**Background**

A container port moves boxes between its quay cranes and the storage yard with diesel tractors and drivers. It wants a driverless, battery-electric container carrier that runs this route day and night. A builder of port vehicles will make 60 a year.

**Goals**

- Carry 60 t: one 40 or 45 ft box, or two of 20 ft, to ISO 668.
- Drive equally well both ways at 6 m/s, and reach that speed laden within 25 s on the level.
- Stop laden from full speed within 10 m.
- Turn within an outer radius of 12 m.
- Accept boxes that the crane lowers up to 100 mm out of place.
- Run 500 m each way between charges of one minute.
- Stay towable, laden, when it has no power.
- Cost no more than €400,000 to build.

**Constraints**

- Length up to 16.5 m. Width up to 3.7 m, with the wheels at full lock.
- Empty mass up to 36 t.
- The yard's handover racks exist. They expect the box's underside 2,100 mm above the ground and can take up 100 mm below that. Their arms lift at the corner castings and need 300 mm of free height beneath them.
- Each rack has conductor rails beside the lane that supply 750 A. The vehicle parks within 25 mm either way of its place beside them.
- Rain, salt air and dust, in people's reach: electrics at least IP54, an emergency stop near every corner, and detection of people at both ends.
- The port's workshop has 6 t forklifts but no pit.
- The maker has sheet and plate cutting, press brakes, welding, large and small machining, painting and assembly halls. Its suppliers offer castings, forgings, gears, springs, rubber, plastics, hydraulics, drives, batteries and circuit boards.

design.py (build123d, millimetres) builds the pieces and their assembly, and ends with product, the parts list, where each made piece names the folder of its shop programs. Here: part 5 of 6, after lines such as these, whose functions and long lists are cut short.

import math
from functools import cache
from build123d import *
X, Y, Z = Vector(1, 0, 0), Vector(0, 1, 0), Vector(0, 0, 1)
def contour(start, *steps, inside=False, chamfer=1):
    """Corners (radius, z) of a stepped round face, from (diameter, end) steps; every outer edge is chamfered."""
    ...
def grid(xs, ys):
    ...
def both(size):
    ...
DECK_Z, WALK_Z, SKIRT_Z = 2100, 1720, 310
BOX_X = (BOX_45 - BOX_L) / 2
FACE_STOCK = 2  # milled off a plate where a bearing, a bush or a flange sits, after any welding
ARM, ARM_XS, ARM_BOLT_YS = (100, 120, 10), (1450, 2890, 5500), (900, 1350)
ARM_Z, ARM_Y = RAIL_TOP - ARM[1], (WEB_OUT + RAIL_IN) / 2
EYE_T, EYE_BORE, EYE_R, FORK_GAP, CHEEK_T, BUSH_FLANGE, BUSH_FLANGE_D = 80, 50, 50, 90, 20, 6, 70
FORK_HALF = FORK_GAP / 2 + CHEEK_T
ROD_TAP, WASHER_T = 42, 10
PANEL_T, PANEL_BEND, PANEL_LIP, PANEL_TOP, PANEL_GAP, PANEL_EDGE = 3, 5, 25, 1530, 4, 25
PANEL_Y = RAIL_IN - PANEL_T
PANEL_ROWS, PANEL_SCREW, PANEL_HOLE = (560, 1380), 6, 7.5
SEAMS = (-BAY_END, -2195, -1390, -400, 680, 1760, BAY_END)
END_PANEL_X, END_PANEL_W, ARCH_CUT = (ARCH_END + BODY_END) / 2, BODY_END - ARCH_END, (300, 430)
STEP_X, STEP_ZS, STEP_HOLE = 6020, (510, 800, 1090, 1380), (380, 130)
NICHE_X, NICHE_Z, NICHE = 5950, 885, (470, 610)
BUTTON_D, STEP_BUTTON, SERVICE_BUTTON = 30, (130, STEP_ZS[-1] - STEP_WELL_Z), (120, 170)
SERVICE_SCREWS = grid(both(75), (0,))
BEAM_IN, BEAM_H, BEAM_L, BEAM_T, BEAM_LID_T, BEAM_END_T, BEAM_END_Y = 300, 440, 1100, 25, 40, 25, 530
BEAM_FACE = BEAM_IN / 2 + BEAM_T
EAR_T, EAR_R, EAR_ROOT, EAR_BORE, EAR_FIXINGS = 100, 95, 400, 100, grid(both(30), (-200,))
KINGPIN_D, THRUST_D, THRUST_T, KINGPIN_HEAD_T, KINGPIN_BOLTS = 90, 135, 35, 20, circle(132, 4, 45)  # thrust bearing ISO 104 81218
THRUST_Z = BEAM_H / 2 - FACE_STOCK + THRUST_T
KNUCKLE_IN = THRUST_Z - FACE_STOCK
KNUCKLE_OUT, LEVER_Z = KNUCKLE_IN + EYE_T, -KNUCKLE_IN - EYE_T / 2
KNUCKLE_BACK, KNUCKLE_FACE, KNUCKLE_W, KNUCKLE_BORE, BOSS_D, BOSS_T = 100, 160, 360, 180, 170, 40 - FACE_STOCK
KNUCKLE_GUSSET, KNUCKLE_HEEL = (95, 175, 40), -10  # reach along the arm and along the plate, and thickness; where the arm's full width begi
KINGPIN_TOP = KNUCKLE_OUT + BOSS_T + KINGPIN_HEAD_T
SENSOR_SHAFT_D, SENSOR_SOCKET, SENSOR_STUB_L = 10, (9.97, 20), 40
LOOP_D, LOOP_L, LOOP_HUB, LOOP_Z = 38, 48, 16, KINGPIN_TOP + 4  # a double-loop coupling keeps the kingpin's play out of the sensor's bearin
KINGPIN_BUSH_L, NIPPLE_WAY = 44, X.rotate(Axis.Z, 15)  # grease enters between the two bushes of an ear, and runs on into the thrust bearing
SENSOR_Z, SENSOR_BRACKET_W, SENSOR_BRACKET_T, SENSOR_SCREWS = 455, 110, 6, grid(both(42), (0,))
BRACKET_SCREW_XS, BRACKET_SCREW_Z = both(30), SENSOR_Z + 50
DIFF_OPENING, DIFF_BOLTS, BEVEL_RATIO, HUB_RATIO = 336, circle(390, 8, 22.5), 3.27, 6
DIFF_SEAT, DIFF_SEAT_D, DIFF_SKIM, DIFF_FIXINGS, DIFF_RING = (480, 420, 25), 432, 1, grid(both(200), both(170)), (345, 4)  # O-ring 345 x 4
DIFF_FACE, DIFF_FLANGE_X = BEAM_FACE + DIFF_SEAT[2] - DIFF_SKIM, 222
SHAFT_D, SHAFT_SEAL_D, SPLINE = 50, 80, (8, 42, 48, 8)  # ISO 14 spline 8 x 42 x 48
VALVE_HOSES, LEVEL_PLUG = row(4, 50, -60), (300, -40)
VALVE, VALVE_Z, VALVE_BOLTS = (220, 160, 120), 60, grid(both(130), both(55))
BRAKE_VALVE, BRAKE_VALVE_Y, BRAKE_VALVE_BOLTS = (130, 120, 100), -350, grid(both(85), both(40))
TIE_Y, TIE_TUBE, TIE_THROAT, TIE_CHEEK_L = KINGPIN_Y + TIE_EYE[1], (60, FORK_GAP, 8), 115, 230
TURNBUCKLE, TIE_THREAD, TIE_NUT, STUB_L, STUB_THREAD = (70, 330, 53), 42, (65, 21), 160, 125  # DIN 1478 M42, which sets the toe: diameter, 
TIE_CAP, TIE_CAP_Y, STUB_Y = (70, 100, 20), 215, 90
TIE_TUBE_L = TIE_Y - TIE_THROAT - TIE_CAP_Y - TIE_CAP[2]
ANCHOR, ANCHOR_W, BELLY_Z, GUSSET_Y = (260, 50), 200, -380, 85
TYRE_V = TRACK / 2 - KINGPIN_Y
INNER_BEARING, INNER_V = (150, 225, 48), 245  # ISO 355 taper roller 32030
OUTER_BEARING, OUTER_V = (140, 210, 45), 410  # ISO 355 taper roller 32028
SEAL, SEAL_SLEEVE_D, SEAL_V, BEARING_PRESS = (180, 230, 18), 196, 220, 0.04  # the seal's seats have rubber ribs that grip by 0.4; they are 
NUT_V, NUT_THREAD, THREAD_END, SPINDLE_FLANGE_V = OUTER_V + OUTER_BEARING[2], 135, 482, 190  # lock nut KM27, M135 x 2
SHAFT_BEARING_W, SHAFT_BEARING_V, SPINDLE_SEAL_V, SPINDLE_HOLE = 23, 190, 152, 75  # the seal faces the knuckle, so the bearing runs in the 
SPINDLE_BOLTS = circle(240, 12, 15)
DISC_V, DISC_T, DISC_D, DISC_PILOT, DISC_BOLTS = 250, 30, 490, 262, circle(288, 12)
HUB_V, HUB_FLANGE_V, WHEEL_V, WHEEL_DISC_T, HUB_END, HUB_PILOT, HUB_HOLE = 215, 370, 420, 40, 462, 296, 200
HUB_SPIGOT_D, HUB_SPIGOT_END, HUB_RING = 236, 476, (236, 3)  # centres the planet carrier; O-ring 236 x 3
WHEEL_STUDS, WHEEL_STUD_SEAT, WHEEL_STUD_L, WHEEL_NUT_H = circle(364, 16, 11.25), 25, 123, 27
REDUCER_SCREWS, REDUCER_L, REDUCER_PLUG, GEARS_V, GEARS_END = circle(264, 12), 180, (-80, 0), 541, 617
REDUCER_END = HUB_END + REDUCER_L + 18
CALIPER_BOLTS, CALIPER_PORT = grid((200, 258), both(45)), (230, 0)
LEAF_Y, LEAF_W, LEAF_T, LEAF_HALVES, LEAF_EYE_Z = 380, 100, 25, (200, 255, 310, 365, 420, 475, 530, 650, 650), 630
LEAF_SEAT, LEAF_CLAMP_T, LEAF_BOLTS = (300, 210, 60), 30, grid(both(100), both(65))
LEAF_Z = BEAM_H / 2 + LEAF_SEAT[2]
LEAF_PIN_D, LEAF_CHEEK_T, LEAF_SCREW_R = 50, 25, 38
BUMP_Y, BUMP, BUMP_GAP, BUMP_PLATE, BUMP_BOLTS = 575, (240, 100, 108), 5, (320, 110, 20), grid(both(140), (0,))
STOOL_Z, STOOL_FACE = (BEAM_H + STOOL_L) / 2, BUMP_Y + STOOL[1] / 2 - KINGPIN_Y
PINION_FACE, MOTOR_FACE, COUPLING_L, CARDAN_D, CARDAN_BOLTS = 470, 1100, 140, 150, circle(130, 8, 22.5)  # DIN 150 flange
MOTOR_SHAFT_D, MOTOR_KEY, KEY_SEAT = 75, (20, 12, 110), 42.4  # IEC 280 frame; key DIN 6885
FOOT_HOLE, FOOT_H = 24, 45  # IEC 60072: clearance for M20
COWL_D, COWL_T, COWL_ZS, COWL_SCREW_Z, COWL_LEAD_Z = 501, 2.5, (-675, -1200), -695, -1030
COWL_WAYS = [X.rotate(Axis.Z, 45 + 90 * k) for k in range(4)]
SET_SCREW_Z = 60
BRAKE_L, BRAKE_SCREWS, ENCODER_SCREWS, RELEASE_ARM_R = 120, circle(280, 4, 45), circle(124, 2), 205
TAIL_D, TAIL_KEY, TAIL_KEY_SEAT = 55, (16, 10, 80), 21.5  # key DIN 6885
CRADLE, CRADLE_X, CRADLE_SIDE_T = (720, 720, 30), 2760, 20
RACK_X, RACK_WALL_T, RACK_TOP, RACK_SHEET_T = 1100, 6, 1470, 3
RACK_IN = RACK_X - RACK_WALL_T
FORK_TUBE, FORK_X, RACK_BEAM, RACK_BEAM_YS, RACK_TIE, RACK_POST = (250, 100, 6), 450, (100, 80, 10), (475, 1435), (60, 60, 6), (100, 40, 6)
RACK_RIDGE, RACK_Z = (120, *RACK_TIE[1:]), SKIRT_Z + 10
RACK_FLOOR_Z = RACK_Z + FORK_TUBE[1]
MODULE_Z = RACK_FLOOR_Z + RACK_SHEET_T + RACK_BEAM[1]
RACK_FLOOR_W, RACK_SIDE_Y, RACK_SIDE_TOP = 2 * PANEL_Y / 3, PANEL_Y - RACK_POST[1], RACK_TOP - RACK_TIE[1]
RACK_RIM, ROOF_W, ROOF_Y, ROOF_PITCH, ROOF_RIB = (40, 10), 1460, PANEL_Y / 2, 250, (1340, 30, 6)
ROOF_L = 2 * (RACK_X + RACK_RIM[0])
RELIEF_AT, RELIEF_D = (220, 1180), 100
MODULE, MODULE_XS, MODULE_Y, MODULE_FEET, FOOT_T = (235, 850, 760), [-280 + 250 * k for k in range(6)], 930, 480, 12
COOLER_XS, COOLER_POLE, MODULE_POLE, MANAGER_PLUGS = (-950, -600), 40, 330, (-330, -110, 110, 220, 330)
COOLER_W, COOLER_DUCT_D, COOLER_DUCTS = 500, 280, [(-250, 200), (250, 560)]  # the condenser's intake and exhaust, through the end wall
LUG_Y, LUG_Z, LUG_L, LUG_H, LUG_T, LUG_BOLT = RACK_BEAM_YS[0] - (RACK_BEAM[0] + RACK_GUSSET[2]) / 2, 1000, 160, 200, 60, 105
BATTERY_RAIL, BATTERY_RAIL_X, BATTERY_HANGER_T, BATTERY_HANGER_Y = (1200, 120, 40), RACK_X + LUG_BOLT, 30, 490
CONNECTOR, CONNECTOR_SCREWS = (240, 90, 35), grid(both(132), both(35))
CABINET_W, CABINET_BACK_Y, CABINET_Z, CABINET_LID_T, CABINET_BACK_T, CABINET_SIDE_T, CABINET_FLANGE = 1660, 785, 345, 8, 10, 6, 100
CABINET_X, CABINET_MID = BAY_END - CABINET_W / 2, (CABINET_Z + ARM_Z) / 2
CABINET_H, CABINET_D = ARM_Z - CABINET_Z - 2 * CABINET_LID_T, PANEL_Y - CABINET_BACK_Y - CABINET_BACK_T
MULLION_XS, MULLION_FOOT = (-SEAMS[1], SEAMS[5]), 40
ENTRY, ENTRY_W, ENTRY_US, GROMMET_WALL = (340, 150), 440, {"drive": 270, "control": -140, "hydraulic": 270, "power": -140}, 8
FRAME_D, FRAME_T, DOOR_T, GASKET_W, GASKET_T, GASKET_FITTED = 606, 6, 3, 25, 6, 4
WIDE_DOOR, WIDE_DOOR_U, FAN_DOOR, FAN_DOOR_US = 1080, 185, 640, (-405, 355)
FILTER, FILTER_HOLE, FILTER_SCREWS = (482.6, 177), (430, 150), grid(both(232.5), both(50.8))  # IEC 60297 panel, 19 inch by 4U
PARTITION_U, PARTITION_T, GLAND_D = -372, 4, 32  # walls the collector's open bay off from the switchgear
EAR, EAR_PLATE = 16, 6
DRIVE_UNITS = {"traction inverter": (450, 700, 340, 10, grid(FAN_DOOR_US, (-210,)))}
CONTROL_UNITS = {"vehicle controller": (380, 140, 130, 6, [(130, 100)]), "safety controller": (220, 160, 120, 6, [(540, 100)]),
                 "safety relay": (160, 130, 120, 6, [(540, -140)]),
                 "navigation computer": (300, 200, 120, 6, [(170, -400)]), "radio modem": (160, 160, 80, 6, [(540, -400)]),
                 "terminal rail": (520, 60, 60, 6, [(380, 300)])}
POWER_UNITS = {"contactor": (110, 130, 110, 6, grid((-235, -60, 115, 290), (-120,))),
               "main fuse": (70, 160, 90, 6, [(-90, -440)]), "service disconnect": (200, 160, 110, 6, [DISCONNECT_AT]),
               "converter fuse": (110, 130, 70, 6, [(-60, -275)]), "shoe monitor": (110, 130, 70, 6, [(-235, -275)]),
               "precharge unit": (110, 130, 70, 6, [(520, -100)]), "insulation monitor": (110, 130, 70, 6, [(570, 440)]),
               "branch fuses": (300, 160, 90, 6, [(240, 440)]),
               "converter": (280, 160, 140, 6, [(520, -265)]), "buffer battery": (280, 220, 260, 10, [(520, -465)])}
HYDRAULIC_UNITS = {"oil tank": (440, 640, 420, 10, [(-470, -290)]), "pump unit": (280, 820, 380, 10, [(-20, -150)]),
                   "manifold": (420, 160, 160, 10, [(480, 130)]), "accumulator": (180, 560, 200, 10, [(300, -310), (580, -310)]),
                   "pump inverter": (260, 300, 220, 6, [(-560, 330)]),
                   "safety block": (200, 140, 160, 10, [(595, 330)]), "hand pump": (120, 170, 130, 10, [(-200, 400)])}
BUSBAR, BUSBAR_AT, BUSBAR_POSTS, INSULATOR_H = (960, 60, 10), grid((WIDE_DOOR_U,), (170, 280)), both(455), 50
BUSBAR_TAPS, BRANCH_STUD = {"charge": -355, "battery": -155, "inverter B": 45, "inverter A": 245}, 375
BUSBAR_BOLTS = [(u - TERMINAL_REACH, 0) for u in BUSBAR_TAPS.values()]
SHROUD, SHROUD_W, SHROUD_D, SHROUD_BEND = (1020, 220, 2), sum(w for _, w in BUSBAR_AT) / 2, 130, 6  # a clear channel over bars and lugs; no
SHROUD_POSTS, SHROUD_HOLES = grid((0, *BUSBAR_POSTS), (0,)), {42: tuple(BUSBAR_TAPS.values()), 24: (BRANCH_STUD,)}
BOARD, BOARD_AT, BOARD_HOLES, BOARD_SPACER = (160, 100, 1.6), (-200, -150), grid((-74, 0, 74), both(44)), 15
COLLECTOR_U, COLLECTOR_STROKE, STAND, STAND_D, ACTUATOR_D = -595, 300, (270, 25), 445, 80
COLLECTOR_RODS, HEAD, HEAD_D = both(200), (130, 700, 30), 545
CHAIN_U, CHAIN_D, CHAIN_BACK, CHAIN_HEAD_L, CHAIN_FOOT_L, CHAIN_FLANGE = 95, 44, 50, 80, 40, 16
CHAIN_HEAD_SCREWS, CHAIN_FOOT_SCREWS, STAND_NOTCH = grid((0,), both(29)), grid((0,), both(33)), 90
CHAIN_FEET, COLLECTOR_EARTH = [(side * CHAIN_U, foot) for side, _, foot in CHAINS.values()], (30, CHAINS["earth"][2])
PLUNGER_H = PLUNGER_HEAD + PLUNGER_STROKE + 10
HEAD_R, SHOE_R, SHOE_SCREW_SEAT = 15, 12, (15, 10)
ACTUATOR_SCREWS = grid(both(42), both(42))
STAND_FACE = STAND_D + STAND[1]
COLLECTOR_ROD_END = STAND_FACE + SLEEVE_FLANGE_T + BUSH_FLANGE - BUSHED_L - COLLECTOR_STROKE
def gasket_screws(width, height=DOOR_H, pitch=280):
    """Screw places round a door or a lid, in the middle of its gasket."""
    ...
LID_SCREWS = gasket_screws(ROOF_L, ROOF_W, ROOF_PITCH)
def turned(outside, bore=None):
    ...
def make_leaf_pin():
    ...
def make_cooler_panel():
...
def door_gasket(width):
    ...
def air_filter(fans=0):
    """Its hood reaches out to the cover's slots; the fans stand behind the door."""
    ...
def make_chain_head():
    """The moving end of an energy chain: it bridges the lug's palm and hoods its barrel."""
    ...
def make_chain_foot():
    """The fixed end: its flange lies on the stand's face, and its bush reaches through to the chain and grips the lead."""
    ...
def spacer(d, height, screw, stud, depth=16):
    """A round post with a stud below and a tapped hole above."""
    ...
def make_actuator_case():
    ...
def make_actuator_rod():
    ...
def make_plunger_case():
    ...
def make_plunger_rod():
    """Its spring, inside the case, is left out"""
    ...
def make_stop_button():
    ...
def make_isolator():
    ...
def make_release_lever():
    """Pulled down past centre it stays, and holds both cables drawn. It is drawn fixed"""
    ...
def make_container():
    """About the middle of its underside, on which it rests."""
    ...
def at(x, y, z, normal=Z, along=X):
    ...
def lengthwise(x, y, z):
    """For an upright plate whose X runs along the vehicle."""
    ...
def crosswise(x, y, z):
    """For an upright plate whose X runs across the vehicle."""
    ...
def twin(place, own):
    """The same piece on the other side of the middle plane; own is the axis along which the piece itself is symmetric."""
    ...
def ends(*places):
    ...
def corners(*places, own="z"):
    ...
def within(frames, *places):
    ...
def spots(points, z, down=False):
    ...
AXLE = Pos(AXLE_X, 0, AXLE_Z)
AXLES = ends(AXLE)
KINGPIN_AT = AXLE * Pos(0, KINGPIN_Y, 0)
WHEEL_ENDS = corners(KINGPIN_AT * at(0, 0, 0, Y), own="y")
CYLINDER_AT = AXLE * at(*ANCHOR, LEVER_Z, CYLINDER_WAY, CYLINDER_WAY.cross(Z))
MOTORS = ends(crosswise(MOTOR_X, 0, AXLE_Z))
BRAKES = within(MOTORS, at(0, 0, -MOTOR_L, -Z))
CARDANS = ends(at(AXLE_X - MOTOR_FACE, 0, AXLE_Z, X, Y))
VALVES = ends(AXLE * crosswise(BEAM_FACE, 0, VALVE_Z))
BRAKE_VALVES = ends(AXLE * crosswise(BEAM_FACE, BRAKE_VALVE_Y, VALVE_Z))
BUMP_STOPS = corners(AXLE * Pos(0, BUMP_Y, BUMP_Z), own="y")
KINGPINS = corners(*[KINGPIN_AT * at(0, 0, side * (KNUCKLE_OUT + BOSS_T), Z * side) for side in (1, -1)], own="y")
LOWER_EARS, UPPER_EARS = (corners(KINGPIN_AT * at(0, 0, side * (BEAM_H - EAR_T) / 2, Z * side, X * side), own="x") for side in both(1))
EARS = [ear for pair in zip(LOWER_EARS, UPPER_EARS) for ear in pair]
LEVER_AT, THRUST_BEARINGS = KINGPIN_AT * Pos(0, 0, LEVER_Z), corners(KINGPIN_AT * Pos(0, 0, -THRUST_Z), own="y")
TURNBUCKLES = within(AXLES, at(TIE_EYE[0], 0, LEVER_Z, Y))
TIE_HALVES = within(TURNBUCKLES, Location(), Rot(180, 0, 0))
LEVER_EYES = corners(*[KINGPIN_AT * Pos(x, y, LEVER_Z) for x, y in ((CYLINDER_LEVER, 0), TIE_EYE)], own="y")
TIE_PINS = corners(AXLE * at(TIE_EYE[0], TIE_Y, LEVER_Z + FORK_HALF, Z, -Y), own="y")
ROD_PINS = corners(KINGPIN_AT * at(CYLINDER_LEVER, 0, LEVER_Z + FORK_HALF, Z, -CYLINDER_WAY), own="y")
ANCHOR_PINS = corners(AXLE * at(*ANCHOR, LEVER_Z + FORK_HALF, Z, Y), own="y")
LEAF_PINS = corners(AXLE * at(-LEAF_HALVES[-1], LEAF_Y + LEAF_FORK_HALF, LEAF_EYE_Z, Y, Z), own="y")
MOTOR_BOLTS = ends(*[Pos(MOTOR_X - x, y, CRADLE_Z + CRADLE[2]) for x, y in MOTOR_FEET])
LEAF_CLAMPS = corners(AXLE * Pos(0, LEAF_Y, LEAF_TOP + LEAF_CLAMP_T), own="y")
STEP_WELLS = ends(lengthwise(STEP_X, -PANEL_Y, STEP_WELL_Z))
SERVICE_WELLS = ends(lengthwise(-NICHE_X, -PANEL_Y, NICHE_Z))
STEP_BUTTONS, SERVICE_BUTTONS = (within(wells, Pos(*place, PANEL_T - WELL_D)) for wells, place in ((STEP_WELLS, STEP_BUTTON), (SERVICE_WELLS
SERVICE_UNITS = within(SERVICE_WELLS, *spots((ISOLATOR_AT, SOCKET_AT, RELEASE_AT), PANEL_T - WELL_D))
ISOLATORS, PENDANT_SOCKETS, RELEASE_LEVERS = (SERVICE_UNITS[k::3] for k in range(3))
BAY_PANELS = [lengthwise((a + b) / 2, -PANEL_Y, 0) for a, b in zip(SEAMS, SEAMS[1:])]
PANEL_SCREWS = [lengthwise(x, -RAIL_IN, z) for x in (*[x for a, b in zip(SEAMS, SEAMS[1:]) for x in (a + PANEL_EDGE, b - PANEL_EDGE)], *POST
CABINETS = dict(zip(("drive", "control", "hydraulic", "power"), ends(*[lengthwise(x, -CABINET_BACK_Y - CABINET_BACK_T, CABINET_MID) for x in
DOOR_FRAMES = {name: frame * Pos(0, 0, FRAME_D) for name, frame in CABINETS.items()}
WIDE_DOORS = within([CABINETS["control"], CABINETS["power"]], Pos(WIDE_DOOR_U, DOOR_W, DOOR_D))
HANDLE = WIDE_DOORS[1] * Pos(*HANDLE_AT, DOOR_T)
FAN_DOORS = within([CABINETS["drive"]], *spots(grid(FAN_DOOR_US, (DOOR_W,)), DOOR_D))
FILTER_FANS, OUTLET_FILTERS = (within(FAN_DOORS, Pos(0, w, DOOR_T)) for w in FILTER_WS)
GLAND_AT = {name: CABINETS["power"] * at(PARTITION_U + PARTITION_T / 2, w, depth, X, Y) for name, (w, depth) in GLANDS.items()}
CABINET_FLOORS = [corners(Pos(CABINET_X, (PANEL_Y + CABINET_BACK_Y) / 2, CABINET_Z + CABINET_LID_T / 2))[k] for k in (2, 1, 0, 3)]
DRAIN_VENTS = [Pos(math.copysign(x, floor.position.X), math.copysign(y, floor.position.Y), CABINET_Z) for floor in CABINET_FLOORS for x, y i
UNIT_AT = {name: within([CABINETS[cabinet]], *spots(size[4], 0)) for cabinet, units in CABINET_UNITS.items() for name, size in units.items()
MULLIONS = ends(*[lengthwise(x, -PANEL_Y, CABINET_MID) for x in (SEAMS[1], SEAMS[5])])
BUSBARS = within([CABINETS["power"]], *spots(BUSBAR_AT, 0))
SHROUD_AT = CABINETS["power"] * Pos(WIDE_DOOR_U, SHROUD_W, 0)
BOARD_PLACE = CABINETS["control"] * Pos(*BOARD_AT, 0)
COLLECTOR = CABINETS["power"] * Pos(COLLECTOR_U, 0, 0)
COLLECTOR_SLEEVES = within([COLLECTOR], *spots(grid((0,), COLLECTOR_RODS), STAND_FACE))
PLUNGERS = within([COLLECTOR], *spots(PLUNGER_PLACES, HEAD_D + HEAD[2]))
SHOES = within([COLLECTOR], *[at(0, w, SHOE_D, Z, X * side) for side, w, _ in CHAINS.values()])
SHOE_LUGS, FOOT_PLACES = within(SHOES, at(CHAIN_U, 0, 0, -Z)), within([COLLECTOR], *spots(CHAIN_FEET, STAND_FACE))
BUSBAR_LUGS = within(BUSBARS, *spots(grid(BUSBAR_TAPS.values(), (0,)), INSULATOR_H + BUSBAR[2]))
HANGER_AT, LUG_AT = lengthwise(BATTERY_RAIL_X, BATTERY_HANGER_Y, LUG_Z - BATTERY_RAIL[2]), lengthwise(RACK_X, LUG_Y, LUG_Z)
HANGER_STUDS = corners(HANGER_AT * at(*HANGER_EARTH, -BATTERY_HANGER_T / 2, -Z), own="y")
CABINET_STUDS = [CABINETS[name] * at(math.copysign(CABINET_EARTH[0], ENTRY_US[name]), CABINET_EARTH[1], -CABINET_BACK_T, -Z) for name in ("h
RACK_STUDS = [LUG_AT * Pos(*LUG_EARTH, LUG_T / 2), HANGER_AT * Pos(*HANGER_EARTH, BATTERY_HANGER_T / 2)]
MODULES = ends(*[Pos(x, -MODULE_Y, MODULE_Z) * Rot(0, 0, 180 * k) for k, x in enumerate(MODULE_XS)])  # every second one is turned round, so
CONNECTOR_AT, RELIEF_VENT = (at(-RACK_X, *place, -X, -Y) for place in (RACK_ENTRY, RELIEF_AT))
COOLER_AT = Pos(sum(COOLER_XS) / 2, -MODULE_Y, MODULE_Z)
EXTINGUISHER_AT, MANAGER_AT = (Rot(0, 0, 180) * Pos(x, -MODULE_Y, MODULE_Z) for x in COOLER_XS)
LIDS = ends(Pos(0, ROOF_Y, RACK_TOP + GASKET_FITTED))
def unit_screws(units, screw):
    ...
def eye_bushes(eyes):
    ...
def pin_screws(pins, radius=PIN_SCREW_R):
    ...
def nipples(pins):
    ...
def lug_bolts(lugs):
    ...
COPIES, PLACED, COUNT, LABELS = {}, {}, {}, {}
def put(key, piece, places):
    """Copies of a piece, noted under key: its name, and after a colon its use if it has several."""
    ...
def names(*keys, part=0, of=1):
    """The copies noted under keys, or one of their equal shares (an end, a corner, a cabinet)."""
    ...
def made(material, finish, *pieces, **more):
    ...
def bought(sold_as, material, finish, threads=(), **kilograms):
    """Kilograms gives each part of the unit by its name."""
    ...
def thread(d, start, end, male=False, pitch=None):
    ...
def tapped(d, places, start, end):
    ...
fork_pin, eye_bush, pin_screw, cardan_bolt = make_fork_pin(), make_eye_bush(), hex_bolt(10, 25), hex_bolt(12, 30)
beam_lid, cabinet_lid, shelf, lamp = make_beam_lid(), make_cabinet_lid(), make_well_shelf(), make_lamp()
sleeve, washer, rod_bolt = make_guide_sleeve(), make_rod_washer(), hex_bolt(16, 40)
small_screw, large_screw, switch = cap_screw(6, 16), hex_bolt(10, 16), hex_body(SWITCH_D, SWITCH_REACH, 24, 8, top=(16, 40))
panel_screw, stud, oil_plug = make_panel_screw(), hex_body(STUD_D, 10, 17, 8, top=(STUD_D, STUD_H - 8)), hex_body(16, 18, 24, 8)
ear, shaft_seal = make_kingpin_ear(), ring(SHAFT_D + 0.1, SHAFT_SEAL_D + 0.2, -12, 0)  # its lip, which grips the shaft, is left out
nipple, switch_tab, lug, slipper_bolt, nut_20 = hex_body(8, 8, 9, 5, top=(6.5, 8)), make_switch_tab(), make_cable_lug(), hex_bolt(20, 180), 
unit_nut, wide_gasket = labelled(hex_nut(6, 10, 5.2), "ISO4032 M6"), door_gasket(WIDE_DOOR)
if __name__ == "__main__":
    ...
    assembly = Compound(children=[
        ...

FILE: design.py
        *put("Cooler panel", make_cooler_panel(), ends(BAY_PANELS[2])),  # Cooler panel
        *put("Battery panel", make_battery_panel(), ends(BAY_PANELS[3]) + [BAY_PANELS[4]]),  # Battery panel
        *put("Collector panel", make_collector_panel(), ends(BAY_PANELS[4])[1:]),  # Collector panel
        *put("Wide cover", make_wide_cover(), [BAY_PANELS[5]]),  # Wide cover
        *put("Switch cover", make_switch_cover(), ends(BAY_PANELS[5])[1:]),  # Switch cover
        *put("Step panel", make_step_panel(), ends(lengthwise(END_PANEL_X, -PANEL_Y, 0))),  # Step panel
        *put("Service panel", make_service_panel(), ends(lengthwise(-END_PANEL_X, -PANEL_Y, 0))),  # Service panel
        *put("Step well", make_step_well(), STEP_WELLS),  # Step well
        *put("Service well", make_service_well(), SERVICE_WELLS),  # Service well
        *put("Well shelf: step", shelf, ends(*[Pos(STEP_X, -PANEL_Y, z) for z in (*[z - STEP_HOLE[1] / 2 - PANEL_T for z in STEP_ZS], STEP_ZS[-1] + STEP_HOLE[1] / 2 + 10)])),  # Well shelf
        *put("Well shelf: service", shelf, ends(*[Pos(-NICHE_X, -PANEL_Y, NICHE_Z + z) for z in both(NICHE[1] / 2 + 6)])),  # Well shelf
        *put("Panel screw", panel_screw, ends(*PANEL_SCREWS)),  # Panel screw
        *put("Stop button", make_stop_button(), STEP_BUTTONS + SERVICE_BUTTONS),  # Stop button
        *put("Button nut", hex_nut(BUTTON_D, 38, 8), within(STEP_BUTTONS + SERVICE_BUTTONS, at(0, 0, -PANEL_T, -Z))),  # Button nut
        *put("Isolator", make_isolator(), ISOLATORS),  # Isolator
        *put("Pendant socket", flanged(110, 90, SERVICE_SCREWS[1][0], 6), PENDANT_SOCKETS),  # Pendant socket
        *put("Release lever", make_release_lever(), RELEASE_LEVERS),  # Release lever
        *put("Unit screw: service", small_screw, within(SERVICE_UNITS, *spots(SERVICE_SCREWS, EAR_PLATE))),  # Unit screw
        *put("Unit nut: service", unit_nut, within(SERVICE_UNITS, *spots(SERVICE_SCREWS, -PANEL_T, down=True))),  # Unit nut

        *put("Beam front", make_beam_front(), within(AXLES, crosswise(BEAM_T / 2 - BEAM_FACE, 0, 0))),  # Beam front
        *put("Differential seat", make_differential_seat(), within(AXLES, at(-BEAM_FACE - DIFF_SEAT[2] / 2, 0, 0, -X, -Y))),  # Differential seat
        *put("Beam back", make_beam_back(), within(AXLES, crosswise(BEAM_FACE - BEAM_T / 2, 0, 0))),  # Beam back
        *put("Beam lid: lower", beam_lid, within(AXLES, Pos(0, 0, (BEAM_LID_T - BEAM_H) / 2))),  # Beam lid
        *put("Beam lid: upper", beam_lid, within(AXLES, Pos(0, 0, (BEAM_H - BEAM_LID_T) / 2))),  # Beam lid
        *put("Beam end", make_beam_end(), corners(AXLE * lengthwise(0, BEAM_END_Y, 0))),  # Beam end
        *put("Kingpin ear: lower", ear, LOWER_EARS),  # Kingpin ear
        *put("Kingpin ear: upper", ear, UPPER_EARS),  # Kingpin ear
        *put("Anchor cheek", make_anchor_cheek(), within(AXLES, *[Pos(ANCHOR[0], 0, LEVER_Z + z) for z in both(FORK_HALF - CHEEK_T / 2)])),  # Anchor cheek
        *put("Anchor gusset", make_anchor_gusset(), corners(AXLE * lengthwise(BEAM_IN / 2, GUSSET_Y, -BEAM_H / 2))),  # Anchor gusset
        *put("Leaf seat", make_leaf_seat(), corners(AXLE * Pos(0, LEAF_Y, LEAF_Z - LEAF_SEAT[2] / 2), own="y")),  # Leaf seat
        *put("Leaf spring", make_leaf_spring(), corners(AXLE * lengthwise(0, LEAF_Y, LEAF_Z))),  # Leaf spring
        *put("Leaf clamp", make_leaf_clamp(), within(LEAF_CLAMPS, Pos(0, 0, -LEAF_CLAMP_T / 2))),  # Leaf clamp
        *put("Leaf bolt", hex_bolt(24, 300), within(LEAF_CLAMPS, *spots(LEAF_BOLTS, 0))),  # Leaf bolt
        *put("Bump stool", make_bump_stool(), corners(AXLE * at(0, BUMP_Y, STOOL_Z, Y, Z), own="y")),  # Bump stool
        *put("Stool cap", make_stool_cap(), within(BUMP_STOPS, Pos(0, 0, -BUMP_PLATE[2] / 2))),  # Stool cap
        *put("Bump stop", make_bump_stop(), BUMP_STOPS),  # Bump stop
        *put("Bump bolt", hex_bolt(12, 25), within(BUMP_STOPS, *spots(BUMP_BOLTS, EAR_PLATE))),  # Bump bolt
        *put("Leaf pin", make_leaf_pin(), LEAF_PINS),  # Leaf pin
        *put("Pin screw: leaf", pin_screw, pin_screws(LEAF_PINS, LEAF_SCREW_R)),  # Pin screw
        *put("Grease nipple: leaf", nipple, nipples(LEAF_PINS)),  # Grease nipple
        *put("Breather", hex_body(16, 20, 24, 10, top=(30, 30)), within(AXLES, Pos(0, 0, BEAM_H / 2))),  # Breather
        *put("Oil plug: beam", oil_plug, within(AXLES, at(0, 0, -BEAM_H / 2, -Z), crosswise(BEAM_FACE, *LEVEL_PLUG))),  # Oil plug
        *put("Kingpin bush", make_kingpin_bush(), within(EARS, at(0, 0, KINGPIN_BUSH_L + 0.5 - EAR_T / 2, -Z), Pos(0, 0, EAR_T / 2 - FACE_STOCK - KINGPIN_BUSH_L - 0.5))),  # Kingpin bush
        *put("Grease nipple: ear", nipple, within(EARS, at(*NIPPLE_WAY * EAR_R, NIPPLE_WAY, Z))),  # Grease nipple
        *put("Shaft seal: beam", shaft_seal, corners(AXLE * at(0, BEAM_END_Y + BEAM_END_T / 2, 0, Y), own="y")),  # Shaft seal
        *put("Differential case", make_differential_case(), AXLES),  # Differential case
        *put("Differential ring", o_ring(*DIFF_RING), within(AXLES, crosswise(-DIFF_FACE - 0.375 * DIFF_RING[1], 0, 0))),  # Differential ring
        *put("Crown wheel", make_crown_wheel(), within(AXLES, at(0, 0, 0, Y))),  # Crown wheel
        *put("Drive pinion", make_drive_pinion(), within(AXLES, crosswise(-PINION_FACE, 0, 0))),  # Drive pinion
        *put("Differential bolt", hex_bolt(16, 45), within(AXLES, *[at(-DIFF_FLANGE_X, y, z, -X, Y) for y, z in DIFF_BOLTS])),  # Differential bolt
        *put("Inner shaft", make_inner_shaft(), WHEEL_ENDS),  # Inner shaft
        *put("Outer shaft", make_outer_shaft(), WHEEL_ENDS),  # Outer shaft
        *put("Knuckle plate", make_knuckle_plate(), within(WHEEL_ENDS, Pos(0, 0, (KNUCKLE_BACK + KNUCKLE_FACE) / 2))),  # Knuckle plate
        *put("Knuckle top", make_knuckle_top(), corners(KINGPIN_AT * at(0, 0, -LEVER_Z, -Z, -X), own="x")),  # Knuckle top
        *put("Knuckle lever", make_knuckle_lever(), ends(LEVER_AT)),  # Knuckle lever
        *put("Right knuckle lever", make_right_knuckle_lever(), ends(twin(LEVER_AT, "x"))),  # Right knuckle lever
        *put("Knuckle gusset", make_knuckle_gusset(), corners(*[KINGPIN_AT * at(x, KNUCKLE_BACK, way * KNUCKLE_IN, X * way, -Y) for way in both(1) for x in both((KNUCKLE_W - KNUCKLE_GUSSET[2]) / 2)])),  # Knuckle gusset
        *put("Kingpin boss", make_kingpin_boss(), within(KINGPINS, Pos(0, 0, -BOSS_T / 2))),  # Kingpin boss
        *put("Eye bush: lever", eye_bush, eye_bushes(LEVER_EYES)),  # Eye bush
        *put("Thrust race", make_thrust_race(), THRUST_BEARINGS),  # Thrust race
        *put("Thrust rollers", ring(KINGPIN_D, THRUST_D, 0, THRUST_T - 10), THRUST_BEARINGS),  # Thrust rollers
        *put("Dust ring", make_dust_ring(), corners(KINGPIN_AT * at(0, 0, THRUST_Z, -Z), own="y")),  # Dust ring
        *put("Kingpin", make_kingpin(), KINGPINS),  # Kingpin
        *put("Kingpin bolt", hex_bolt(12, 35), within(KINGPINS, *spots(KINGPIN_BOLTS, KINGPIN_HEAD_T))),  # Kingpin bolt
        *put("Sensor stub", labelled(turned(contour(0, (SENSOR_SHAFT_D, SENSOR_STUB_L))), f"ISO2338 {SENSOR_SHAFT_D}x{SENSOR_STUB_L}"), ends(KINGPIN_AT * Pos(0, 0, KINGPIN_TOP - SENSOR_SOCKET[1]))),  # Sensor stub
        *put("Sensor coupling", make_sensor_coupling(), ends(KINGPIN_AT * Pos(0, 0, LOOP_Z))),  # Sensor coupling
        *put("Sensor bracket", make_sensor_bracket(), ends(KINGPIN_AT)),  # Sensor bracket
        *put("Unit bolt: bracket", large_screw, within(ends(KINGPIN_AT), *[at(x, STOOL_FACE + SENSOR_BRACKET_T, BRACKET_SCREW_Z, Y) for x in BRACKET_SCREW_XS])),  # Unit bolt
        *put("Angle sensor", flanged(60, 55, SENSOR_SCREWS[1][0], 6, bore=SENSOR_SHAFT_D + 0.05), ends(KINGPIN_AT * Pos(0, 0, SENSOR_Z))),  # Angle sensor
        *put("Angle sensor shaft", turned([(SENSOR_SHAFT_D / 2, LOOP_Z + LOOP_L - LOOP_HUB - SENSOR_Z), (SENSOR_SHAFT_D / 2, 46.9)]), ends(KINGPIN_AT * Pos(0, 0, SENSOR_Z))),  # Angle sensor shaft
        *put("Sensor screw", cap_screw(6, 12), within(ends(KINGPIN_AT), *spots(SENSOR_SCREWS, SENSOR_Z + EAR_PLATE))),  # Sensor screw
        *put("Spindle", make_spindle(), WHEEL_ENDS),  # Spindle
        *put("Shaft seal: spindle", shaft_seal, within(WHEEL_ENDS, at(0, 0, SPINDLE_SEAL_V, -Z))),  # Shaft seal
        *put("Shaft bearing", ring(SHAFT_D + 0.04, SHAFT_SEAL_D + 0.03, 0, SHAFT_BEARING_W), within(WHEEL_ENDS, at(0, 0, SHAFT_BEARING_V, -Z))),  # Shaft bearing
        *put("Spindle bolt", hex_bolt(20, 60), within(WHEEL_ENDS, *spots(SPINDLE_BOLTS, SPINDLE_FLANGE_V))),  # Spindle bolt
        *put("Wheel hub", make_wheel_hub(), WHEEL_ENDS),  # Wheel hub
        *put("Inner cone", taper_bearing(INNER_BEARING, False), within(WHEEL_ENDS, Pos(0, 0, INNER_V))),  # Inner cone
        *put("Inner cup", taper_bearing(INNER_BEARING, True), within(WHEEL_ENDS, Pos(0, 0, INNER_V))),  # Inner cup
        *put("Outer cone", taper_bearing(OUTER_BEARING, False), within(WHEEL_ENDS, at(0, 0, NUT_V, -Z))),  # Outer cone
        *put("Outer cup", taper_bearing(OUTER_BEARING, True), within(WHEEL_ENDS, at(0, 0, NUT_V, -Z))),  # Outer cup
        *put("Seal case", ring(SEAL_SLEEVE_D + 0.1, SEAL[1], 0, SEAL[2]), within(WHEEL_ENDS, Pos(0, 0, SEAL_V))),  # Seal case
        *put("Seal sleeve", ring(SEAL[0], SEAL_SLEEVE_D, 0, SEAL[2]), within(WHEEL_ENDS, Pos(0, 0, SEAL_V))),  # Seal sleeve
        *put("Lock nut", make_lock_nut(), within(WHEEL_ENDS, Pos(0, 0, NUT_V))),  # Lock nut
        *put("Brake disc", make_brake_disc(), within(WHEEL_ENDS, Pos(0, 0, DISC_V))),  # Brake disc
        *put("Disc bolt", cap_screw(16, 50), within(WHEEL_ENDS, *spots(DISC_BOLTS, DISC_V, down=True))),  # Disc bolt
        *put("Brake caliper", make_brake_caliper(), WHEEL_ENDS),  # Brake caliper
        *put("Caliper bolt", hex_bolt(24, 90), within(WHEEL_ENDS, *spots(CALIPER_BOLTS, KNUCKLE_BACK, down=True))),  # Caliper bolt
        *put("Reducer housing", make_reducer_housing(), WHEEL_ENDS),  # Reducer housing
        *put("Reducer ring", make_reducer_ring(), WHEEL_ENDS),  # Reducer ring
        *put("Reducer sun", make_reducer_sun(), WHEEL_ENDS),  # Reducer sun
        *put("Reducer seal", o_ring(*HUB_RING), within(WHEEL_ENDS, Pos(0, 0, HUB_END + 0.375 * HUB_RING[1]))),  # Reducer seal
        *put("Reducer screw", cap_screw(16, 200), within(WHEEL_ENDS, *spots(REDUCER_SCREWS, HUB_END + REDUCER_L))),  # Reducer screw
        *put("Oil plug: hub", oil_plug, within(WHEEL_ENDS, Pos(*REDUCER_PLUG, REDUCER_END))),  # Oil plug
        *put("Wheel stud", make_wheel_stud(), within(WHEEL_ENDS, *spots(WHEEL_STUDS, HUB_FLANGE_V))),  # Wheel stud
        *put("Wheel nut", make_wheel_nut(), within(WHEEL_ENDS, *spots(WHEEL_STUDS, WHEEL_V + WHEEL_DISC_T))),  # Wheel nut
        *put("Wheel rim", make_wheel_rim(), within(WHEEL_ENDS, Pos(0, 0, TYRE_V))),  # Wheel rim
        *put("Tyre", make_tyre(), within(WHEEL_ENDS, Pos(0, 0, TYRE_V))),  # Tyre
        *put("Turnbuckle", make_turnbuckle(), TURNBUCKLES),  # Turnbuckle
        *put("Stub end", make_stub_end(), within(TIE_HALVES, Pos(0, 0, STUB_Y))),  # Stub end

        *put("Turnbuckle nut", hex_nut(TIE_THREAD, *TIE_NUT), within(TIE_HALVES, Pos(0, 0, TURNBUCKLE[1] / 2))),  # Turnbuckle nut
        *put("Tie cap", make_tie_cap(), within(TIE_HALVES, Pos(0, 0, TIE_CAP_Y + TIE_CAP[2] / 2))),  # Tie cap
        *put("Tie tube", make_tie_tube(), within(TIE_HALVES, at(0, 0, TIE_Y - TIE_THROAT - TIE_TUBE_L / 2, Y, Z))),  # Tie tube
        *put("Tie cheek", make_tie_cheek(), within(TIE_PINS, Pos(0, 0, -CHEEK_T / 2), Pos(0, 0, CHEEK_T / 2 - 2 * FORK_HALF))),  # Tie cheek
        *put("Fork pin: tie", fork_pin, TIE_PINS),  # Fork pin
        *put("Pin screw: tie", pin_screw, pin_screws(TIE_PINS)),  # Pin screw
        *put("Grease nipple: tie", nipple, nipples(TIE_PINS)),  # Grease nipple
        *put("Cylinder barrel", make_cylinder_barrel(), corners(CYLINDER_AT, own="y")),  # Cylinder barrel
        *put("Cylinder rod", make_cylinder_rod(), corners(CYLINDER_AT, own="y")),  # Cylinder rod
        *put("Fork pin: rod", fork_pin, ROD_PINS),  # Fork pin
        *put("Pin screw: rod", pin_screw, pin_screws(ROD_PINS)),  # Pin screw
        *put("Grease nipple: rod", nipple, nipples(ROD_PINS)),  # Grease nipple
        *put("Fork pin: anchor", fork_pin, ANCHOR_PINS),  # Fork pin
        *put("Pin screw: anchor", pin_screw, pin_screws(ANCHOR_PINS)),  # Pin screw
        *put("Grease nipple: anchor", nipple, nipples(ANCHOR_PINS)),  # Grease nipple
        *put("Steering valve", make_steering_valve(), VALVES),  # Steering valve
        *put("Brake valve", make_brake_valve(), BRAKE_VALVES),  # Brake valve
        *put("Valve bolt: steering", pin_screw, within(VALVES, *spots(VALVE_BOLTS, 12))),  # Valve bolt
        *put("Valve bolt: brake", pin_screw, within(BRAKE_VALVES, *spots(BRAKE_VALVE_BOLTS, 12))),  # Valve bolt

        *put("Motor stator", make_motor_stator(), MOTORS),  # Motor stator
        *put("Motor rotor", make_motor_rotor(), MOTORS),  # Motor rotor
        *put("Motor key", parallel_key(*MOTOR_KEY), within(MOTORS, Pos(30 + MOTOR_KEY[1] / 2, 0, 15 + MOTOR_KEY[2] / 2))),  # Motor key
        *put("Motor coupling", make_motor_coupling(), MOTORS),  # Motor coupling
        *put("Set screw", threaded_rod("ISO4026", 10, 16), within(MOTORS, at(30 + MOTOR_KEY[1] + 16, 0, SET_SCREW_Z, X, Y))),  # Set screw
        *put("Brake key", parallel_key(*TAIL_KEY), within(BRAKES, Pos(TAIL_KEY_SEAT + TAIL_KEY[1] / 2, 0, BRAKE_L / 2))),  # Brake key
        *put("Parking brake", make_parking_brake(), BRAKES),  # Parking brake
        *put("Parking brake disc", make_parking_brake_disc(), BRAKES),  # Parking brake disc
        *put("Brake screw", cap_screw(12, 140), within(BRAKES, *spots(BRAKE_SCREWS, BRAKE_L))),  # Brake screw
        *put("Motor encoder", flanged(100, 70, ENCODER_SCREWS[0][0], 6, bore=40.1), within(BRAKES, Pos(0, 0, BRAKE_L))),  # Motor encoder
        *put("Encoder hub", ring(24.98, 40, 5, 61.9), within(BRAKES, Pos(0, 0, BRAKE_L))),  # Encoder hub
        *put("Unit screw: encoder", small_screw, within(BRAKES, *spots(ENCODER_SCREWS, BRAKE_L + EAR_PLATE))),  # Unit screw
        *put("Motor blower", make_motor_blower(), MOTORS),  # Motor blower
        *put("Cowl screw", hex_bolt(8, 16), within(MOTORS, *[at(*(way * (COWL_D / 2 + COWL_T) + Z * COWL_SCREW_Z), way, Z) for way in COWL_WAYS])),  # Cowl screw
        *put("Motor bolt", hex_bolt(20, 110), MOTOR_BOLTS),  # Motor bolt
        *put("Motor washer", labelled(ring(21, 37, 0, 3), "ISO7089 M20"), within(MOTOR_BOLTS, at(0, 0, -CRADLE[2] - FOOT_H, -Z))),  # Motor washer
        *put("Motor nut", nut_20, within(MOTOR_BOLTS, at(0, 0, -CRADLE[2] - FOOT_H - 3, -Z))),  # Motor nut
        *put("Cardan shaft", make_cardan_shaft(), CARDANS),  # Cardan shaft
        *put("Cardan bolt: motor", cardan_bolt, within(CARDANS, *spots(CARDAN_BOLTS, 12))),  # Cardan bolt
        *put("Cardan bolt: axle", cardan_bolt, within(CARDANS, *spots(CARDAN_BOLTS, MOTOR_FACE - PINION_FACE - 12, down=True))),  # Cardan bolt

        *put("Fork tube", make_fork_tube(), ends(at(FORK_X, 0, RACK_Z + FORK_TUBE[1] / 2, Z, Y))),  # Fork tube
        *put("Rack beam", make_rack_beam(), ends(*[Pos(0, -y, MODULE_Z - RACK_BEAM[1] / 2) for y in RACK_BEAM_YS])),  # Rack beam
        *put("Rack floor", make_rack_floor(), [Pos(0, y, RACK_FLOOR_Z + RACK_SHEET_T / 2) for y in (0, *both(RACK_FLOOR_W))]),  # Rack floor
        *put("Rack side", make_rack_side(), ends(lengthwise(0, RACK_SIDE_Y - RACK_SHEET_T / 2, (RACK_SIDE_TOP + MODULE_Z) / 2))),  # Rack side
        *put("Rack wall", make_rack_wall(), corners(crosswise(RACK_X - RACK_WALL_T / 2, 0, 0))[:2]),  # Rack wall
        *put("Rack cooler wall", make_rack_cooler_wall(), corners(crosswise(RACK_X - RACK_WALL_T / 2, 0, 0))[2:3]),  # Rack cooler wall
        *put("Rack entry wall", make_rack_entry_wall(), corners(crosswise(RACK_X - RACK_WALL_T / 2, 0, 0))[3:]),  # Rack entry wall
        *put("Rack post", make_rack_post(), ends(*[at(x, RACK_POST[1] / 2 - PANEL_Y, (RACK_SIDE_TOP + MODULE_Z) / 2, -Y, Z) for x in SEAMS[3:5]])),  # Rack post
        *put("Rack tie", make_rack_tie(), ends(Pos(0, PANEL_Y - RACK_TIE[0] / 2, RACK_TOP - RACK_TIE[1] / 2))),  # Rack tie
        *put("Rack ridge", make_rack_ridge(), [Pos(0, 0, RACK_TOP - RACK_TIE[1] / 2)]),  # Rack ridge
        *put("Rack rim", make_rack_rim(), ends(at(RACK_X + RACK_RIM[0] / 2, 0, RACK_TOP - RACK_RIM[1] / 2, Z, Y))),  # Rack rim
        *put("Rack lug", make_rack_lug(), corners(LUG_AT)),  # Rack lug
        *put("Rack gusset", make_rack_gusset(), corners(lengthwise(RACK_IN, LUG_Y, RACK_FLOOR_Z + RACK_SHEET_T))),  # Rack gusset
        *put("Lug bolt", hex_bolt(20, 90), corners(Pos(BATTERY_RAIL_X, LUG_Y, LUG_Z + 50), own="y")),  # Lug bolt
        *put("Rack roof", make_rack_roof(), within(LIDS, *ends(Pos(ROOF_L / 4, 0, RACK_SHEET_T / 2)))),  # Rack roof
        *put("Roof rib", make_roof_rib(), within(LIDS, crosswise(0, 0, -ROOF_RIB[1] / 2))),  # Roof rib
        *put("Roof gasket", gasket(ROOF_L, ROOF_W, LID_SCREWS), LIDS),  # Roof gasket
        *put("Unit screw: roof", small_screw, within(LIDS, *spots(LID_SCREWS, RACK_SHEET_T))),  # Unit screw
        *put("Duct gasket", ring(COOLER_DUCT_D, COOLER_DUCT_D + 2 * GASKET_W, 0, GASKET_T), [crosswise(-RACK_IN, y - MODULE_Y, MODULE_Z + z) for y, z in COOLER_DUCTS]),  # Duct gasket
        *put("Relief vent", flanged(RELIEF_D + 25, 30, SERVICE_SCREWS[1][0], 6, bore=RELIEF_D), [RELIEF_VENT]),  # Relief vent
        *put("Unit screw: vent", small_screw, within([RELIEF_VENT], *spots(SERVICE_SCREWS, EAR_PLATE))),  # Unit screw
        *put("Battery module", make_battery_module(), MODULES),  # Battery module
        *put("Battery cooler", make_battery_cooler(), [COOLER_AT]),  # Battery cooler
        *put("Battery manager", make_battery_manager(), [MANAGER_AT]),  # Battery manager
        *put("Extinguisher", make_extinguisher(), [EXTINGUISHER_AT]),  # Extinguisher
        *put("Module bolt", hex_bolt(10, 25), ends(*spots(grid([*COOLER_XS, *MODULE_XS], [y - MODULE_Y for y in both(MODULE_FEET)]), MODULE_Z + FOOT_T))),  # Module bolt
        *put("Battery connector", make_battery_connector(), [CONNECTOR_AT]),  # Battery connector
        *put("Unit screw: connector", small_screw, within([CONNECTOR_AT], *spots(CONNECTOR_SCREWS, EAR_PLATE))),  # Unit screw

        *put("Cabinet lid: floor", cabinet_lid, CABINET_FLOORS),  # Cabinet lid
        *put("Cabinet lid: roof", cabinet_lid, [corners(Pos(CABINET_X, (PANEL_Y + CABINET_BACK_Y) / 2, ARM_Z - CABINET_LID_T / 2))[k] for k in (2, 1, 0, 3)]),  # Cabinet lid
        *put("Cabinet side", make_cabinet_side(), within(CABINETS.values(), *[at(-way * CABINET_W / 2, 0, CABINET_D, Z, X * way) for way in both(1)])),  # Cabinet side
        *put("Drive back", make_drive_back(), [CABINETS["drive"]]),  # Drive back
        *put("Control back", make_control_back(), [CABINETS["control"]]),  # Control back
        *put("Hydraulic back", make_hydraulic_back(), [CABINETS["hydraulic"]]),  # Hydraulic back
        *put("Power back", make_power_back(), [CABINETS["power"]]),  # Power back
        *put("Cabinet mullion", make_cabinet_mullion(), MULLIONS),  # Cabinet mullion
        *put("Panel screw: mullion", panel_screw, within(MULLIONS, *[at(0, way * (CABINET_H / 2 - CABINET_SIDE_T), -MULLION_FOOT, -Y * way) for way in both(1)])),  # Panel screw
        *put("Cabinet bolt", hex_bolt(10, 20), corners(*spots(grid(ARM_XS[:2], ARM_BOLT_YS), ARM_Z - CABINET_LID_T, down=True), own="y")),  # Cabinet bolt
        *put("Grommet", make_grommet(), [frame * Pos(ENTRY_US[name], ENTRY_W, 0) for name, frame in CABINETS.items()]),  # Grommet
        *put("Drain vent", make_drain_vent(), DRAIN_VENTS),  # Drain vent
        *put("Drive frame", make_drive_frame(), [DOOR_FRAMES["drive"]]),  # Drive frame
        *put("Control frame", make_control_frame(), [DOOR_FRAMES["control"]]),  # Control frame
        *put("Power frame", make_power_frame(), [DOOR_FRAMES["power"]]),  # Power frame
        *put("Cabinet partition", make_cabinet_partition(), [CABINETS["power"] * at(PARTITION_U, 0, FRAME_D / 2, -X, Z)]),  # Cabinet partition
        *put("Cable gland", make_cable_gland(), GLAND_AT.values()),  # Cable gland
        *put("Gland nut", hex_nut(GLAND_D, 41, 6), within(GLAND_AT.values(), at(0, 0, -PARTITION_T, -Z))),  # Gland nut
        *put("Cabinet door", make_cabinet_door(), WIDE_DOORS[:1]),  # Cabinet door
        *put("Power door", make_power_door(), WIDE_DOORS[1:]),  # Power door
        *put("Door gasket: control", wide_gasket, WIDE_DOORS[:1]),  # Door gasket
        *put("Door gasket: power", wide_gasket, WIDE_DOORS[1:]),  # Door gasket
        *put("Disconnect handle", make_disconnect_handle(), [HANDLE]),  # Disconnect handle
        *put("Unit screw: handle", small_screw, within([HANDLE], *spots(SERVICE_SCREWS, EAR_PLATE))),  # Unit screw
        *put("Unit nut: handle", unit_nut, within([HANDLE], *spots(SERVICE_SCREWS, -DOOR_T, down=True))),  # Unit nut
        *put("Fan door", make_fan_door(), FAN_DOORS),  # Fan door
        *put("Fan door gasket", door_gasket(FAN_DOOR), FAN_DOORS),  # Fan door gasket
        *put("Filter fan", air_filter(fans=3), FILTER_FANS),  # Filter fan
        *put("Outlet filter", air_filter(), OUTLET_FILTERS),  # Outlet filter
        *put("Panel screw: fan", panel_screw, within(FILTER_FANS, *spots(FILTER_SCREWS, DOOR_T))),  # Panel screw
        *put("Panel screw: outlet", panel_screw, within(OUTLET_FILTERS, *spots(FILTER_SCREWS, DOOR_T))),  # Panel screw
        *put("Unit screw: door", small_screw, within(WIDE_DOORS, *spots(gasket_screws(WIDE_DOOR), DOOR_T)) + within(FAN_DOORS, *spots(gasket_screws(FAN_DOOR), DOOR_T))),  # Unit screw
        *put("Traction inverter", cased("traction inverter", fans=2), UNIT_AT["traction inverter"]),  # Traction inverter
        *put("Vehicle controller", cased("vehicle controller", bays=9), UNIT_AT["vehicle controller"]),  # Vehicle controller
        *put("Safety controller", cased("safety controller", bays=5), UNIT_AT["safety controller"]),  # Safety controller
        *put("Safety relay", cased("safety relay", bays=3), UNIT_AT["safety relay"]),  # Safety relay
        *put("Navigation computer", cased("navigation computer", bays=14), UNIT_AT["navigation computer"]),  # Navigation computer
        *put("Radio modem", cased("radio modem"), UNIT_AT["radio modem"]),  # Radio modem
        *put("Terminal rail", cased("terminal rail", bays=20), UNIT_AT["terminal rail"]),  # Terminal rail
        *put("Contactor", cased("contactor"), UNIT_AT["contactor"]),  # Contactor
        *put("Main fuse", cased("main fuse"), UNIT_AT["main fuse"]),  # Main fuse
        *put("Service disconnect", make_service_disconnect(), UNIT_AT["service disconnect"]),  # Service disconnect
        *put("Converter fuse", cased("converter fuse", bays=2), UNIT_AT["converter fuse"]),  # Converter fuse
        *put("Shoe monitor", cased("shoe monitor", bays=4), UNIT_AT["shoe monitor"]),  # Shoe monitor
        *put("Precharge unit", cased("precharge unit", bays=6), UNIT_AT["precharge unit"]),  # Precharge unit
        *put("Insulation monitor", cased("insulation monitor"), UNIT_AT["insulation monitor"]),  # Insulation monitor
        *put("Branch fuses", cased("branch fuses", bays=4), UNIT_AT["branch fuses"]),  # Branch fuses
        *put("Converter", cased("converter", bays=12), UNIT_AT["converter"]),  # Converter
        *put("Buffer battery", cased("buffer battery", bays=2), UNIT_AT["buffer battery"]),  # Buffer battery
        *put("Oil tank", cased("oil tank"), UNIT_AT["oil tank"]),  # Oil tank
        *put("Pump unit", make_pump_unit(), UNIT_AT["pump unit"]),  # Pump unit
        *put("Manifold", cased("manifold", bays=5), UNIT_AT["manifold"]),  # Manifold
        *put("Safety block", make_safety_block(), UNIT_AT["safety block"]),  # Safety block
        *put("Hand pump", make_hand_pump(), UNIT_AT["hand pump"]),  # Hand pump
        *put("Accumulator", make_accumulator(), UNIT_AT["accumulator"]),  # Accumulator
        *put("Pump inverter", cased("pump inverter", fans=2), UNIT_AT["pump inverter"]),  # Pump inverter
        *put("Unit bolt: drive", large_screw, unit_screws(DRIVE_UNITS, 10)),  # Unit bolt
        *put("Unit screw: control", small_screw, unit_screws(CONTROL_UNITS, 6)),  # Unit screw
        *put("Unit bolt: hydraulic", large_screw, unit_screws(HYDRAULIC_UNITS, 10)),  # Unit bolt
        *put("Unit screw: hydraulic", small_screw, unit_screws(HYDRAULIC_UNITS, 6)),  # Unit screw
        *put("Unit bolt: power", large_screw, unit_screws(POWER_UNITS, 10)),  # Unit bolt
        *put("Unit screw: power", small_screw, unit_screws(POWER_UNITS, 6)),  # Unit screw
        *put("Insulator", spacer(40, INSULATOR_H, 8, 10), within(BUSBARS, *spots(grid(BUSBAR_POSTS, (0,)), 0))),  # Insulator
        *put("Busbar", make_busbar(), within(BUSBARS, Pos(0, 0, INSULATOR_H + BUSBAR[2] / 2))),  # Busbar
        *put("Busbar bolt", hex_bolt(8, 20), within(BUSBARS, *spots(grid(BUSBAR_POSTS, (0,)), INSULATOR_H + BUSBAR[2]))),  # Busbar bolt
        *put("Cable lug: busbar", lug, BUSBAR_LUGS),  # Cable lug
        *put("Terminal bolt", hex_bolt(12, 35), lug_bolts(BUSBAR_LUGS)),  # Terminal bolt
        *put("Terminal nut", labelled(hex_nut(12, 18, 10.8), "ISO4032 M12"), within(BUSBARS, *spots(BUSBAR_BOLTS, INSULATOR_H, down=True))),  # Terminal nut
        *put("Terminal stud: link", stud, [*within(BUSBARS, Pos(BRANCH_STUD, 0, INSULATOR_H + BUSBAR[2])), COLLECTOR * Pos(*COLLECTOR_EARTH, STAND_FACE)]),  # Terminal stud
        *put("Shroud post", spacer(25, SHROUD_D, PANEL_SCREW, 10), within([SHROUD_AT], *spots(SHROUD_POSTS, 0))),  # Shroud post
        *put("Busbar shroud", make_busbar_shroud(), [SHROUD_AT * Pos(0, 0, SHROUD_D)]),  # Busbar shroud
        *put("Panel screw: shroud", panel_screw, within([SHROUD_AT], *spots(SHROUD_POSTS, SHROUD_D + SHROUD[2]))),  # Panel screw
        *put("Terminal stud: earth", stud, HANGER_STUDS + CABINET_STUDS + RACK_STUDS),  # Terminal stud
        *put("Board spacer", hex_body(3, 6, 5.5, BOARD_SPACER, bore=(3, 8)), within([BOARD_PLACE], *spots(BOARD_HOLES, 0))),  # Board spacer
        *put("Interface board", make_interface_board(), [BOARD_PLACE * Pos(0, 0, BOARD_SPACER)]),  # Interface board
        *put("Board screw", cap_screw(3, 8), within([BOARD_PLACE], *spots(BOARD_HOLES, BOARD_SPACER + BOARD[2]))),  # Board screw

        *put("Collector stand", make_collector_stand(), [COLLECTOR * Pos(0, 0, STAND_D)]),  # Collector stand
        *put("Actuator case", make_actuator_case(), [COLLECTOR * Pos(0, 0, STAND_FACE)]),  # Actuator case
        *put("Actuator rod", make_actuator_rod(), [COLLECTOR * Pos(0, 0, STAND_FACE)]),  # Actuator rod
        *put("Actuator bolt", hex_bolt(8, 25), within([COLLECTOR], *spots(ACTUATOR_SCREWS, STAND_FACE + 12))),  # Actuator bolt
        *put("Collector rod", make_collector_rod(), within(COLLECTOR_SLEEVES, Pos(0, 0, COLLECTOR_ROD_END - STAND_FACE))),  # Collector rod
        *put("Rod washer: collector", washer, within(COLLECTOR_SLEEVES, at(0, 0, COLLECTOR_ROD_END - STAND_FACE, -Z))),  # Rod washer
        *put("Rod bolt: collector back", rod_bolt, within(COLLECTOR_SLEEVES, at(0, 0, COLLECTOR_ROD_END - WASHER_T - STAND_FACE, -Z))),  # Rod bolt
        *put("Collector head", make_collector_head(), [COLLECTOR * Pos(0, 0, HEAD_D)]),  # Collector head
        *put("Head bolt", hex_bolt(16, 55), within([COLLECTOR], *spots(grid((0,), (0, *COLLECTOR_RODS)), HEAD_D + HEAD[2]))),  # Head bolt
        *put("Plunger case", make_plunger_case(), PLUNGERS),  # Plunger case
        *put("Plunger rod", make_plunger_rod(), PLUNGERS),  # Plunger rod
        *put("Charge shoe", make_charge_shoe(), SHOES[:2]),  # Charge shoe
        *put("Earth shoe", make_earth_shoe(), [SHOES[2]]),  # Earth shoe
        *put("Pilot shoe", make_pilot_shoe(), [SHOES[3]]),  # Pilot shoe
        *put("Chain head", make_chain_head(), SHOE_LUGS),  # Chain head
        *put("Chain screw", cap_screw(6, 25), within(SHOE_LUGS, *spots(CHAIN_HEAD_SCREWS, CHAIN_FLANGE))),  # Chain screw
        *put("Chain foot", make_chain_foot(), FOOT_PLACES),  # Chain foot
        *put("Unit screw: chain", small_screw, within(FOOT_PLACES, *spots(CHAIN_FOOT_SCREWS, EAR_PLATE))),  # Unit screw
        *put("Cable lug: shoe", lug, SHOE_LUGS),  # Cable lug
        *put("Shoe bolt", hex_bolt(12, 25), lug_bolts(SHOE_LUGS)),  # Shoe bolt
        *put("Shoe screw", cap_screw(8, 20), within(PLUNGERS, Pos(0, 0, PLUNGER_H + SHOE_SCREW_SEAT[1]))),  # Shoe screw

        *put("Container", make_container(), [Pos(BOX_X, 0, DECK_Z)]),  # Container
    ])

    COPIES["Knuckle levers"] = [name for pair in zip(COPIES["Knuckle lever"], COPIES["Right knuckle lever"]) for name in pair]
    COPIES["Shoes"] = names("Charge shoe", "Earth shoe", "Pilot shoe")

    S355, S235 = "structural steel S355", "mild steel S235"
    BLUE, GREY, PALE, YELLOW, DARK, RED = "#1560a8 paint", "#9aa3a0 paint", "#c9cdd0 paint", "#eeb01c paint", "#23272b paint", "#7b3037 paint"
    TURNBUCKLE_SET = "turnbuckle DIN 1478 M42, right- and left-hand, with weld-in stub ends and lock nuts"
    pieces = (
        made(S355, BLUE, "Middle flange", "End flange", "Girder web", "Diaphragm", "Cross member", "Spine end", "Side arm", "Bay rail", "Arch rail", "End rail",
             "Outrigger side", "Outrigger end", "Outrigger top", "End guide seat", "Leaf cheek", "Slipper cheek", "Striker plate", "Cradle side", "Cradle plate", "Battery hanger", "Battery rail",
             "Panel post", "Stop floor", "Stop end", "Stop cheek", "Nose top", "Nose floor", "Nose bulkhead", "End hanger", "Jack pad", "Antenna bar", "Switch tab")
        | made(S235, BLUE, "Nose front", "Left nose corner", "Right nose corner", "Cable tray")
        | made(S355, PALE, "Deck strip", "Container seat")
        | made(S235, PALE, "Deck plate", "Walkway", "Scanner hood")
        | made(S355, "#12304f paint", "Bumper wall", "Nose shelf", "Tow eye")
        | made(S355, YELLOW, "Side guide foot", "Side guide shell", "Side guide back", "End guide foot", "End guide shell", "End guide back", "Side guide cheek", "End guide cheek")
        | made(S235, YELLOW, "Bumper beam", "Bumper wing", "Bumper rib")
        | made(S235, GREY, "Vented cover", "Cooler panel", "Battery panel", "Collector panel", "Wide cover", "Switch cover", "Step panel", "Service panel",
               "Cabinet lid", "Cabinet side", "Cabinet mullion", "Drive back", "Control back", "Hydraulic back", "Power back", "Collector stand",
               "Drive frame", "Control frame", "Power frame", "Cabinet partition", "Cabinet door", "Power door", "Fan door",
               "Rack floor", "Rack side", "Rack wall", "Rack entry wall", "Rack cooler wall", "Rack rim", "Rack roof", "Roof rib")
        | made(S355, GREY, "Fork tube", "Rack beam", "Rack post", "Rack tie", "Rack ridge", "Rack lug", "Rack gusset")
        | made(S235, DARK, "Step well", "Service well", "Well shelf", "Sensor bracket", "Oil pipe", "Rebound sleeve")
        | made("wear steel 450 HB", DARK, "Slipper pad")
        | made(S355, DARK, "Stop pawl", "Beam front", "Differential seat", "Beam back", "Beam lid", "Beam end", "Kingpin ear", "Anchor cheek", "Anchor gusset", "Leaf seat", "Leaf clamp",
               "Bump stool", "Stool cap", "Knuckle plate", "Knuckle top", "Knuckle lever", "Right knuckle lever", "Knuckle gusset", "Kingpin boss", "Tie tube", "Tie cap", "Tie cheek")
        | made("alloy steel 42CrMo4", "zinc steel", "Kingpin", "Fork pin", "Leaf pin")
        | made("alloy steel 42CrMo4", DARK, "Spindle", threads=[thread(NUT_THREAD, (0, 0, NUT_V - 2), (0, 0, THREAD_END), True, 2)])
        | made("steel C45", BLUE, "Wheel hub")
        | made("steel C45", "zinc steel", "Motor coupling", "Guide sleeve")
        | made("stainless steel 304", "stainless steel", "Bumper rod", "Collector rod")
        | made(S235, "zinc steel", "Rod washer", "Rod collar")
        | made("spring steel", DARK, "Bumper spring")
        | made("phosphor bronze", "bronze", "Eye bush", "Kingpin bush")
        | made("acetal (POM)", "black plastic", "Dust ring")
        | made("copper", "copper", "Busbar", "Charge shoe", "Earth shoe", "Pilot shoe")
        | made("PC V0", "clear", "Busbar shroud")
        | made("phenolic laminate", "#7a4a22 plastic", "Collector head")
        | made("FR4", "green", "Interface board")
        # Bolts from M12 up are grade 10.9; all are set with locking compound, which also seals those that reach oil. They are listed by size alone
        | {name: {"bought": label, "finish": "zinc steel"} for name, label in LABELS.items()}
        | {name: {"bought": LABELS[name], "material": "rubber NBR", "finish": "black rubber"} for name in ("Differential ring", "Reducer seal")}
        | bought("tyre 18.00-25 40 PR for port vehicles, on a multi-piece rim 13.00-25 with a 40 disc, 16 holes on 364", "rubber", "#26282a rubber", Tyre=400)
        | bought("tyre 18.00-25 40 PR for port vehicles, on a multi-piece rim 13.00-25 with a 40 disc, 16 holes on 364", "steel", "#15508c paint", Wheel_rim=197)
        | bought("taper roller bearing 32030, 150 x 225 x 48", "bearing steel", "steel", Inner_cone=4.2, Inner_cup=2.2)
        | bought("taper roller bearing 32028, 140 x 210 x 45", "bearing steel", "steel", Outer_cone=3.5, Outer_cup=1.8)
        | bought("sealed kingpin thrust bearing: rollers 81218 in a steel shroud with a lip, 90 x 141 x 35", "bearing steel", "steel", Thrust_race=0.9, Thrust_rollers=1.2)
        | bought("cylindrical roller bearing without inner ring, 50 x 80 x 23", "bearing steel", "steel", Shaft_bearing=0.38)
        | bought("wheel stud M24 x 1.5, headed and knurled, grade 10.9", "steel", "zinc steel", [thread(24, (0, 0, WHEEL_V - HUB_FLANGE_V), (0, 0, WHEEL_STUD_L), True, 1.5)], Wheel_stud=0.5)
        | bought("wheel nut M24 x 1.5 with a pressure plate, grade 10", "steel", "zinc steel", [thread(24, (0, 0, 0), (0, 0, WHEEL_NUT_H), pitch=1.5)], Wheel_nut=0.18)

        | bought("cassette seal 180 x 230 x 18, steel-cased with NBR lips", "steel", "blackened steel", Seal_case=0.55, Seal_sleeve=0.25)
        | bought("radial shaft seal 50 x 80 x 12", "rubber NBR", "black rubber", Shaft_seal=0.07)
        | bought("self-locking bearing nut M135 x 2", "steel", "steel", [thread(NUT_THREAD, (0, 0, 0), (0, 0, 22), pitch=2)], Lock_nut=1.6)
        | bought("planetary hub reducer 6:1, 20 kNm, with a splined ring gear hub", "steel", "#2b74b8 paint", tapped(16, [REDUCER_PLUG], REDUCER_END, GEARS_END), Reducer_housing=44, Reducer_ring=17, Reducer_sun=3)
        | bought("constant-velocity half shaft for a planetary hub reducer, 40 degrees, 4 kNm, with a hardened journal", "steel", "blackened steel", Inner_shaft=15, Outer_shaft=18)
        | bought("bevel differential gearbox 3.27:1, 8 kNm", "ductile iron", DARK, Differential_case=85)
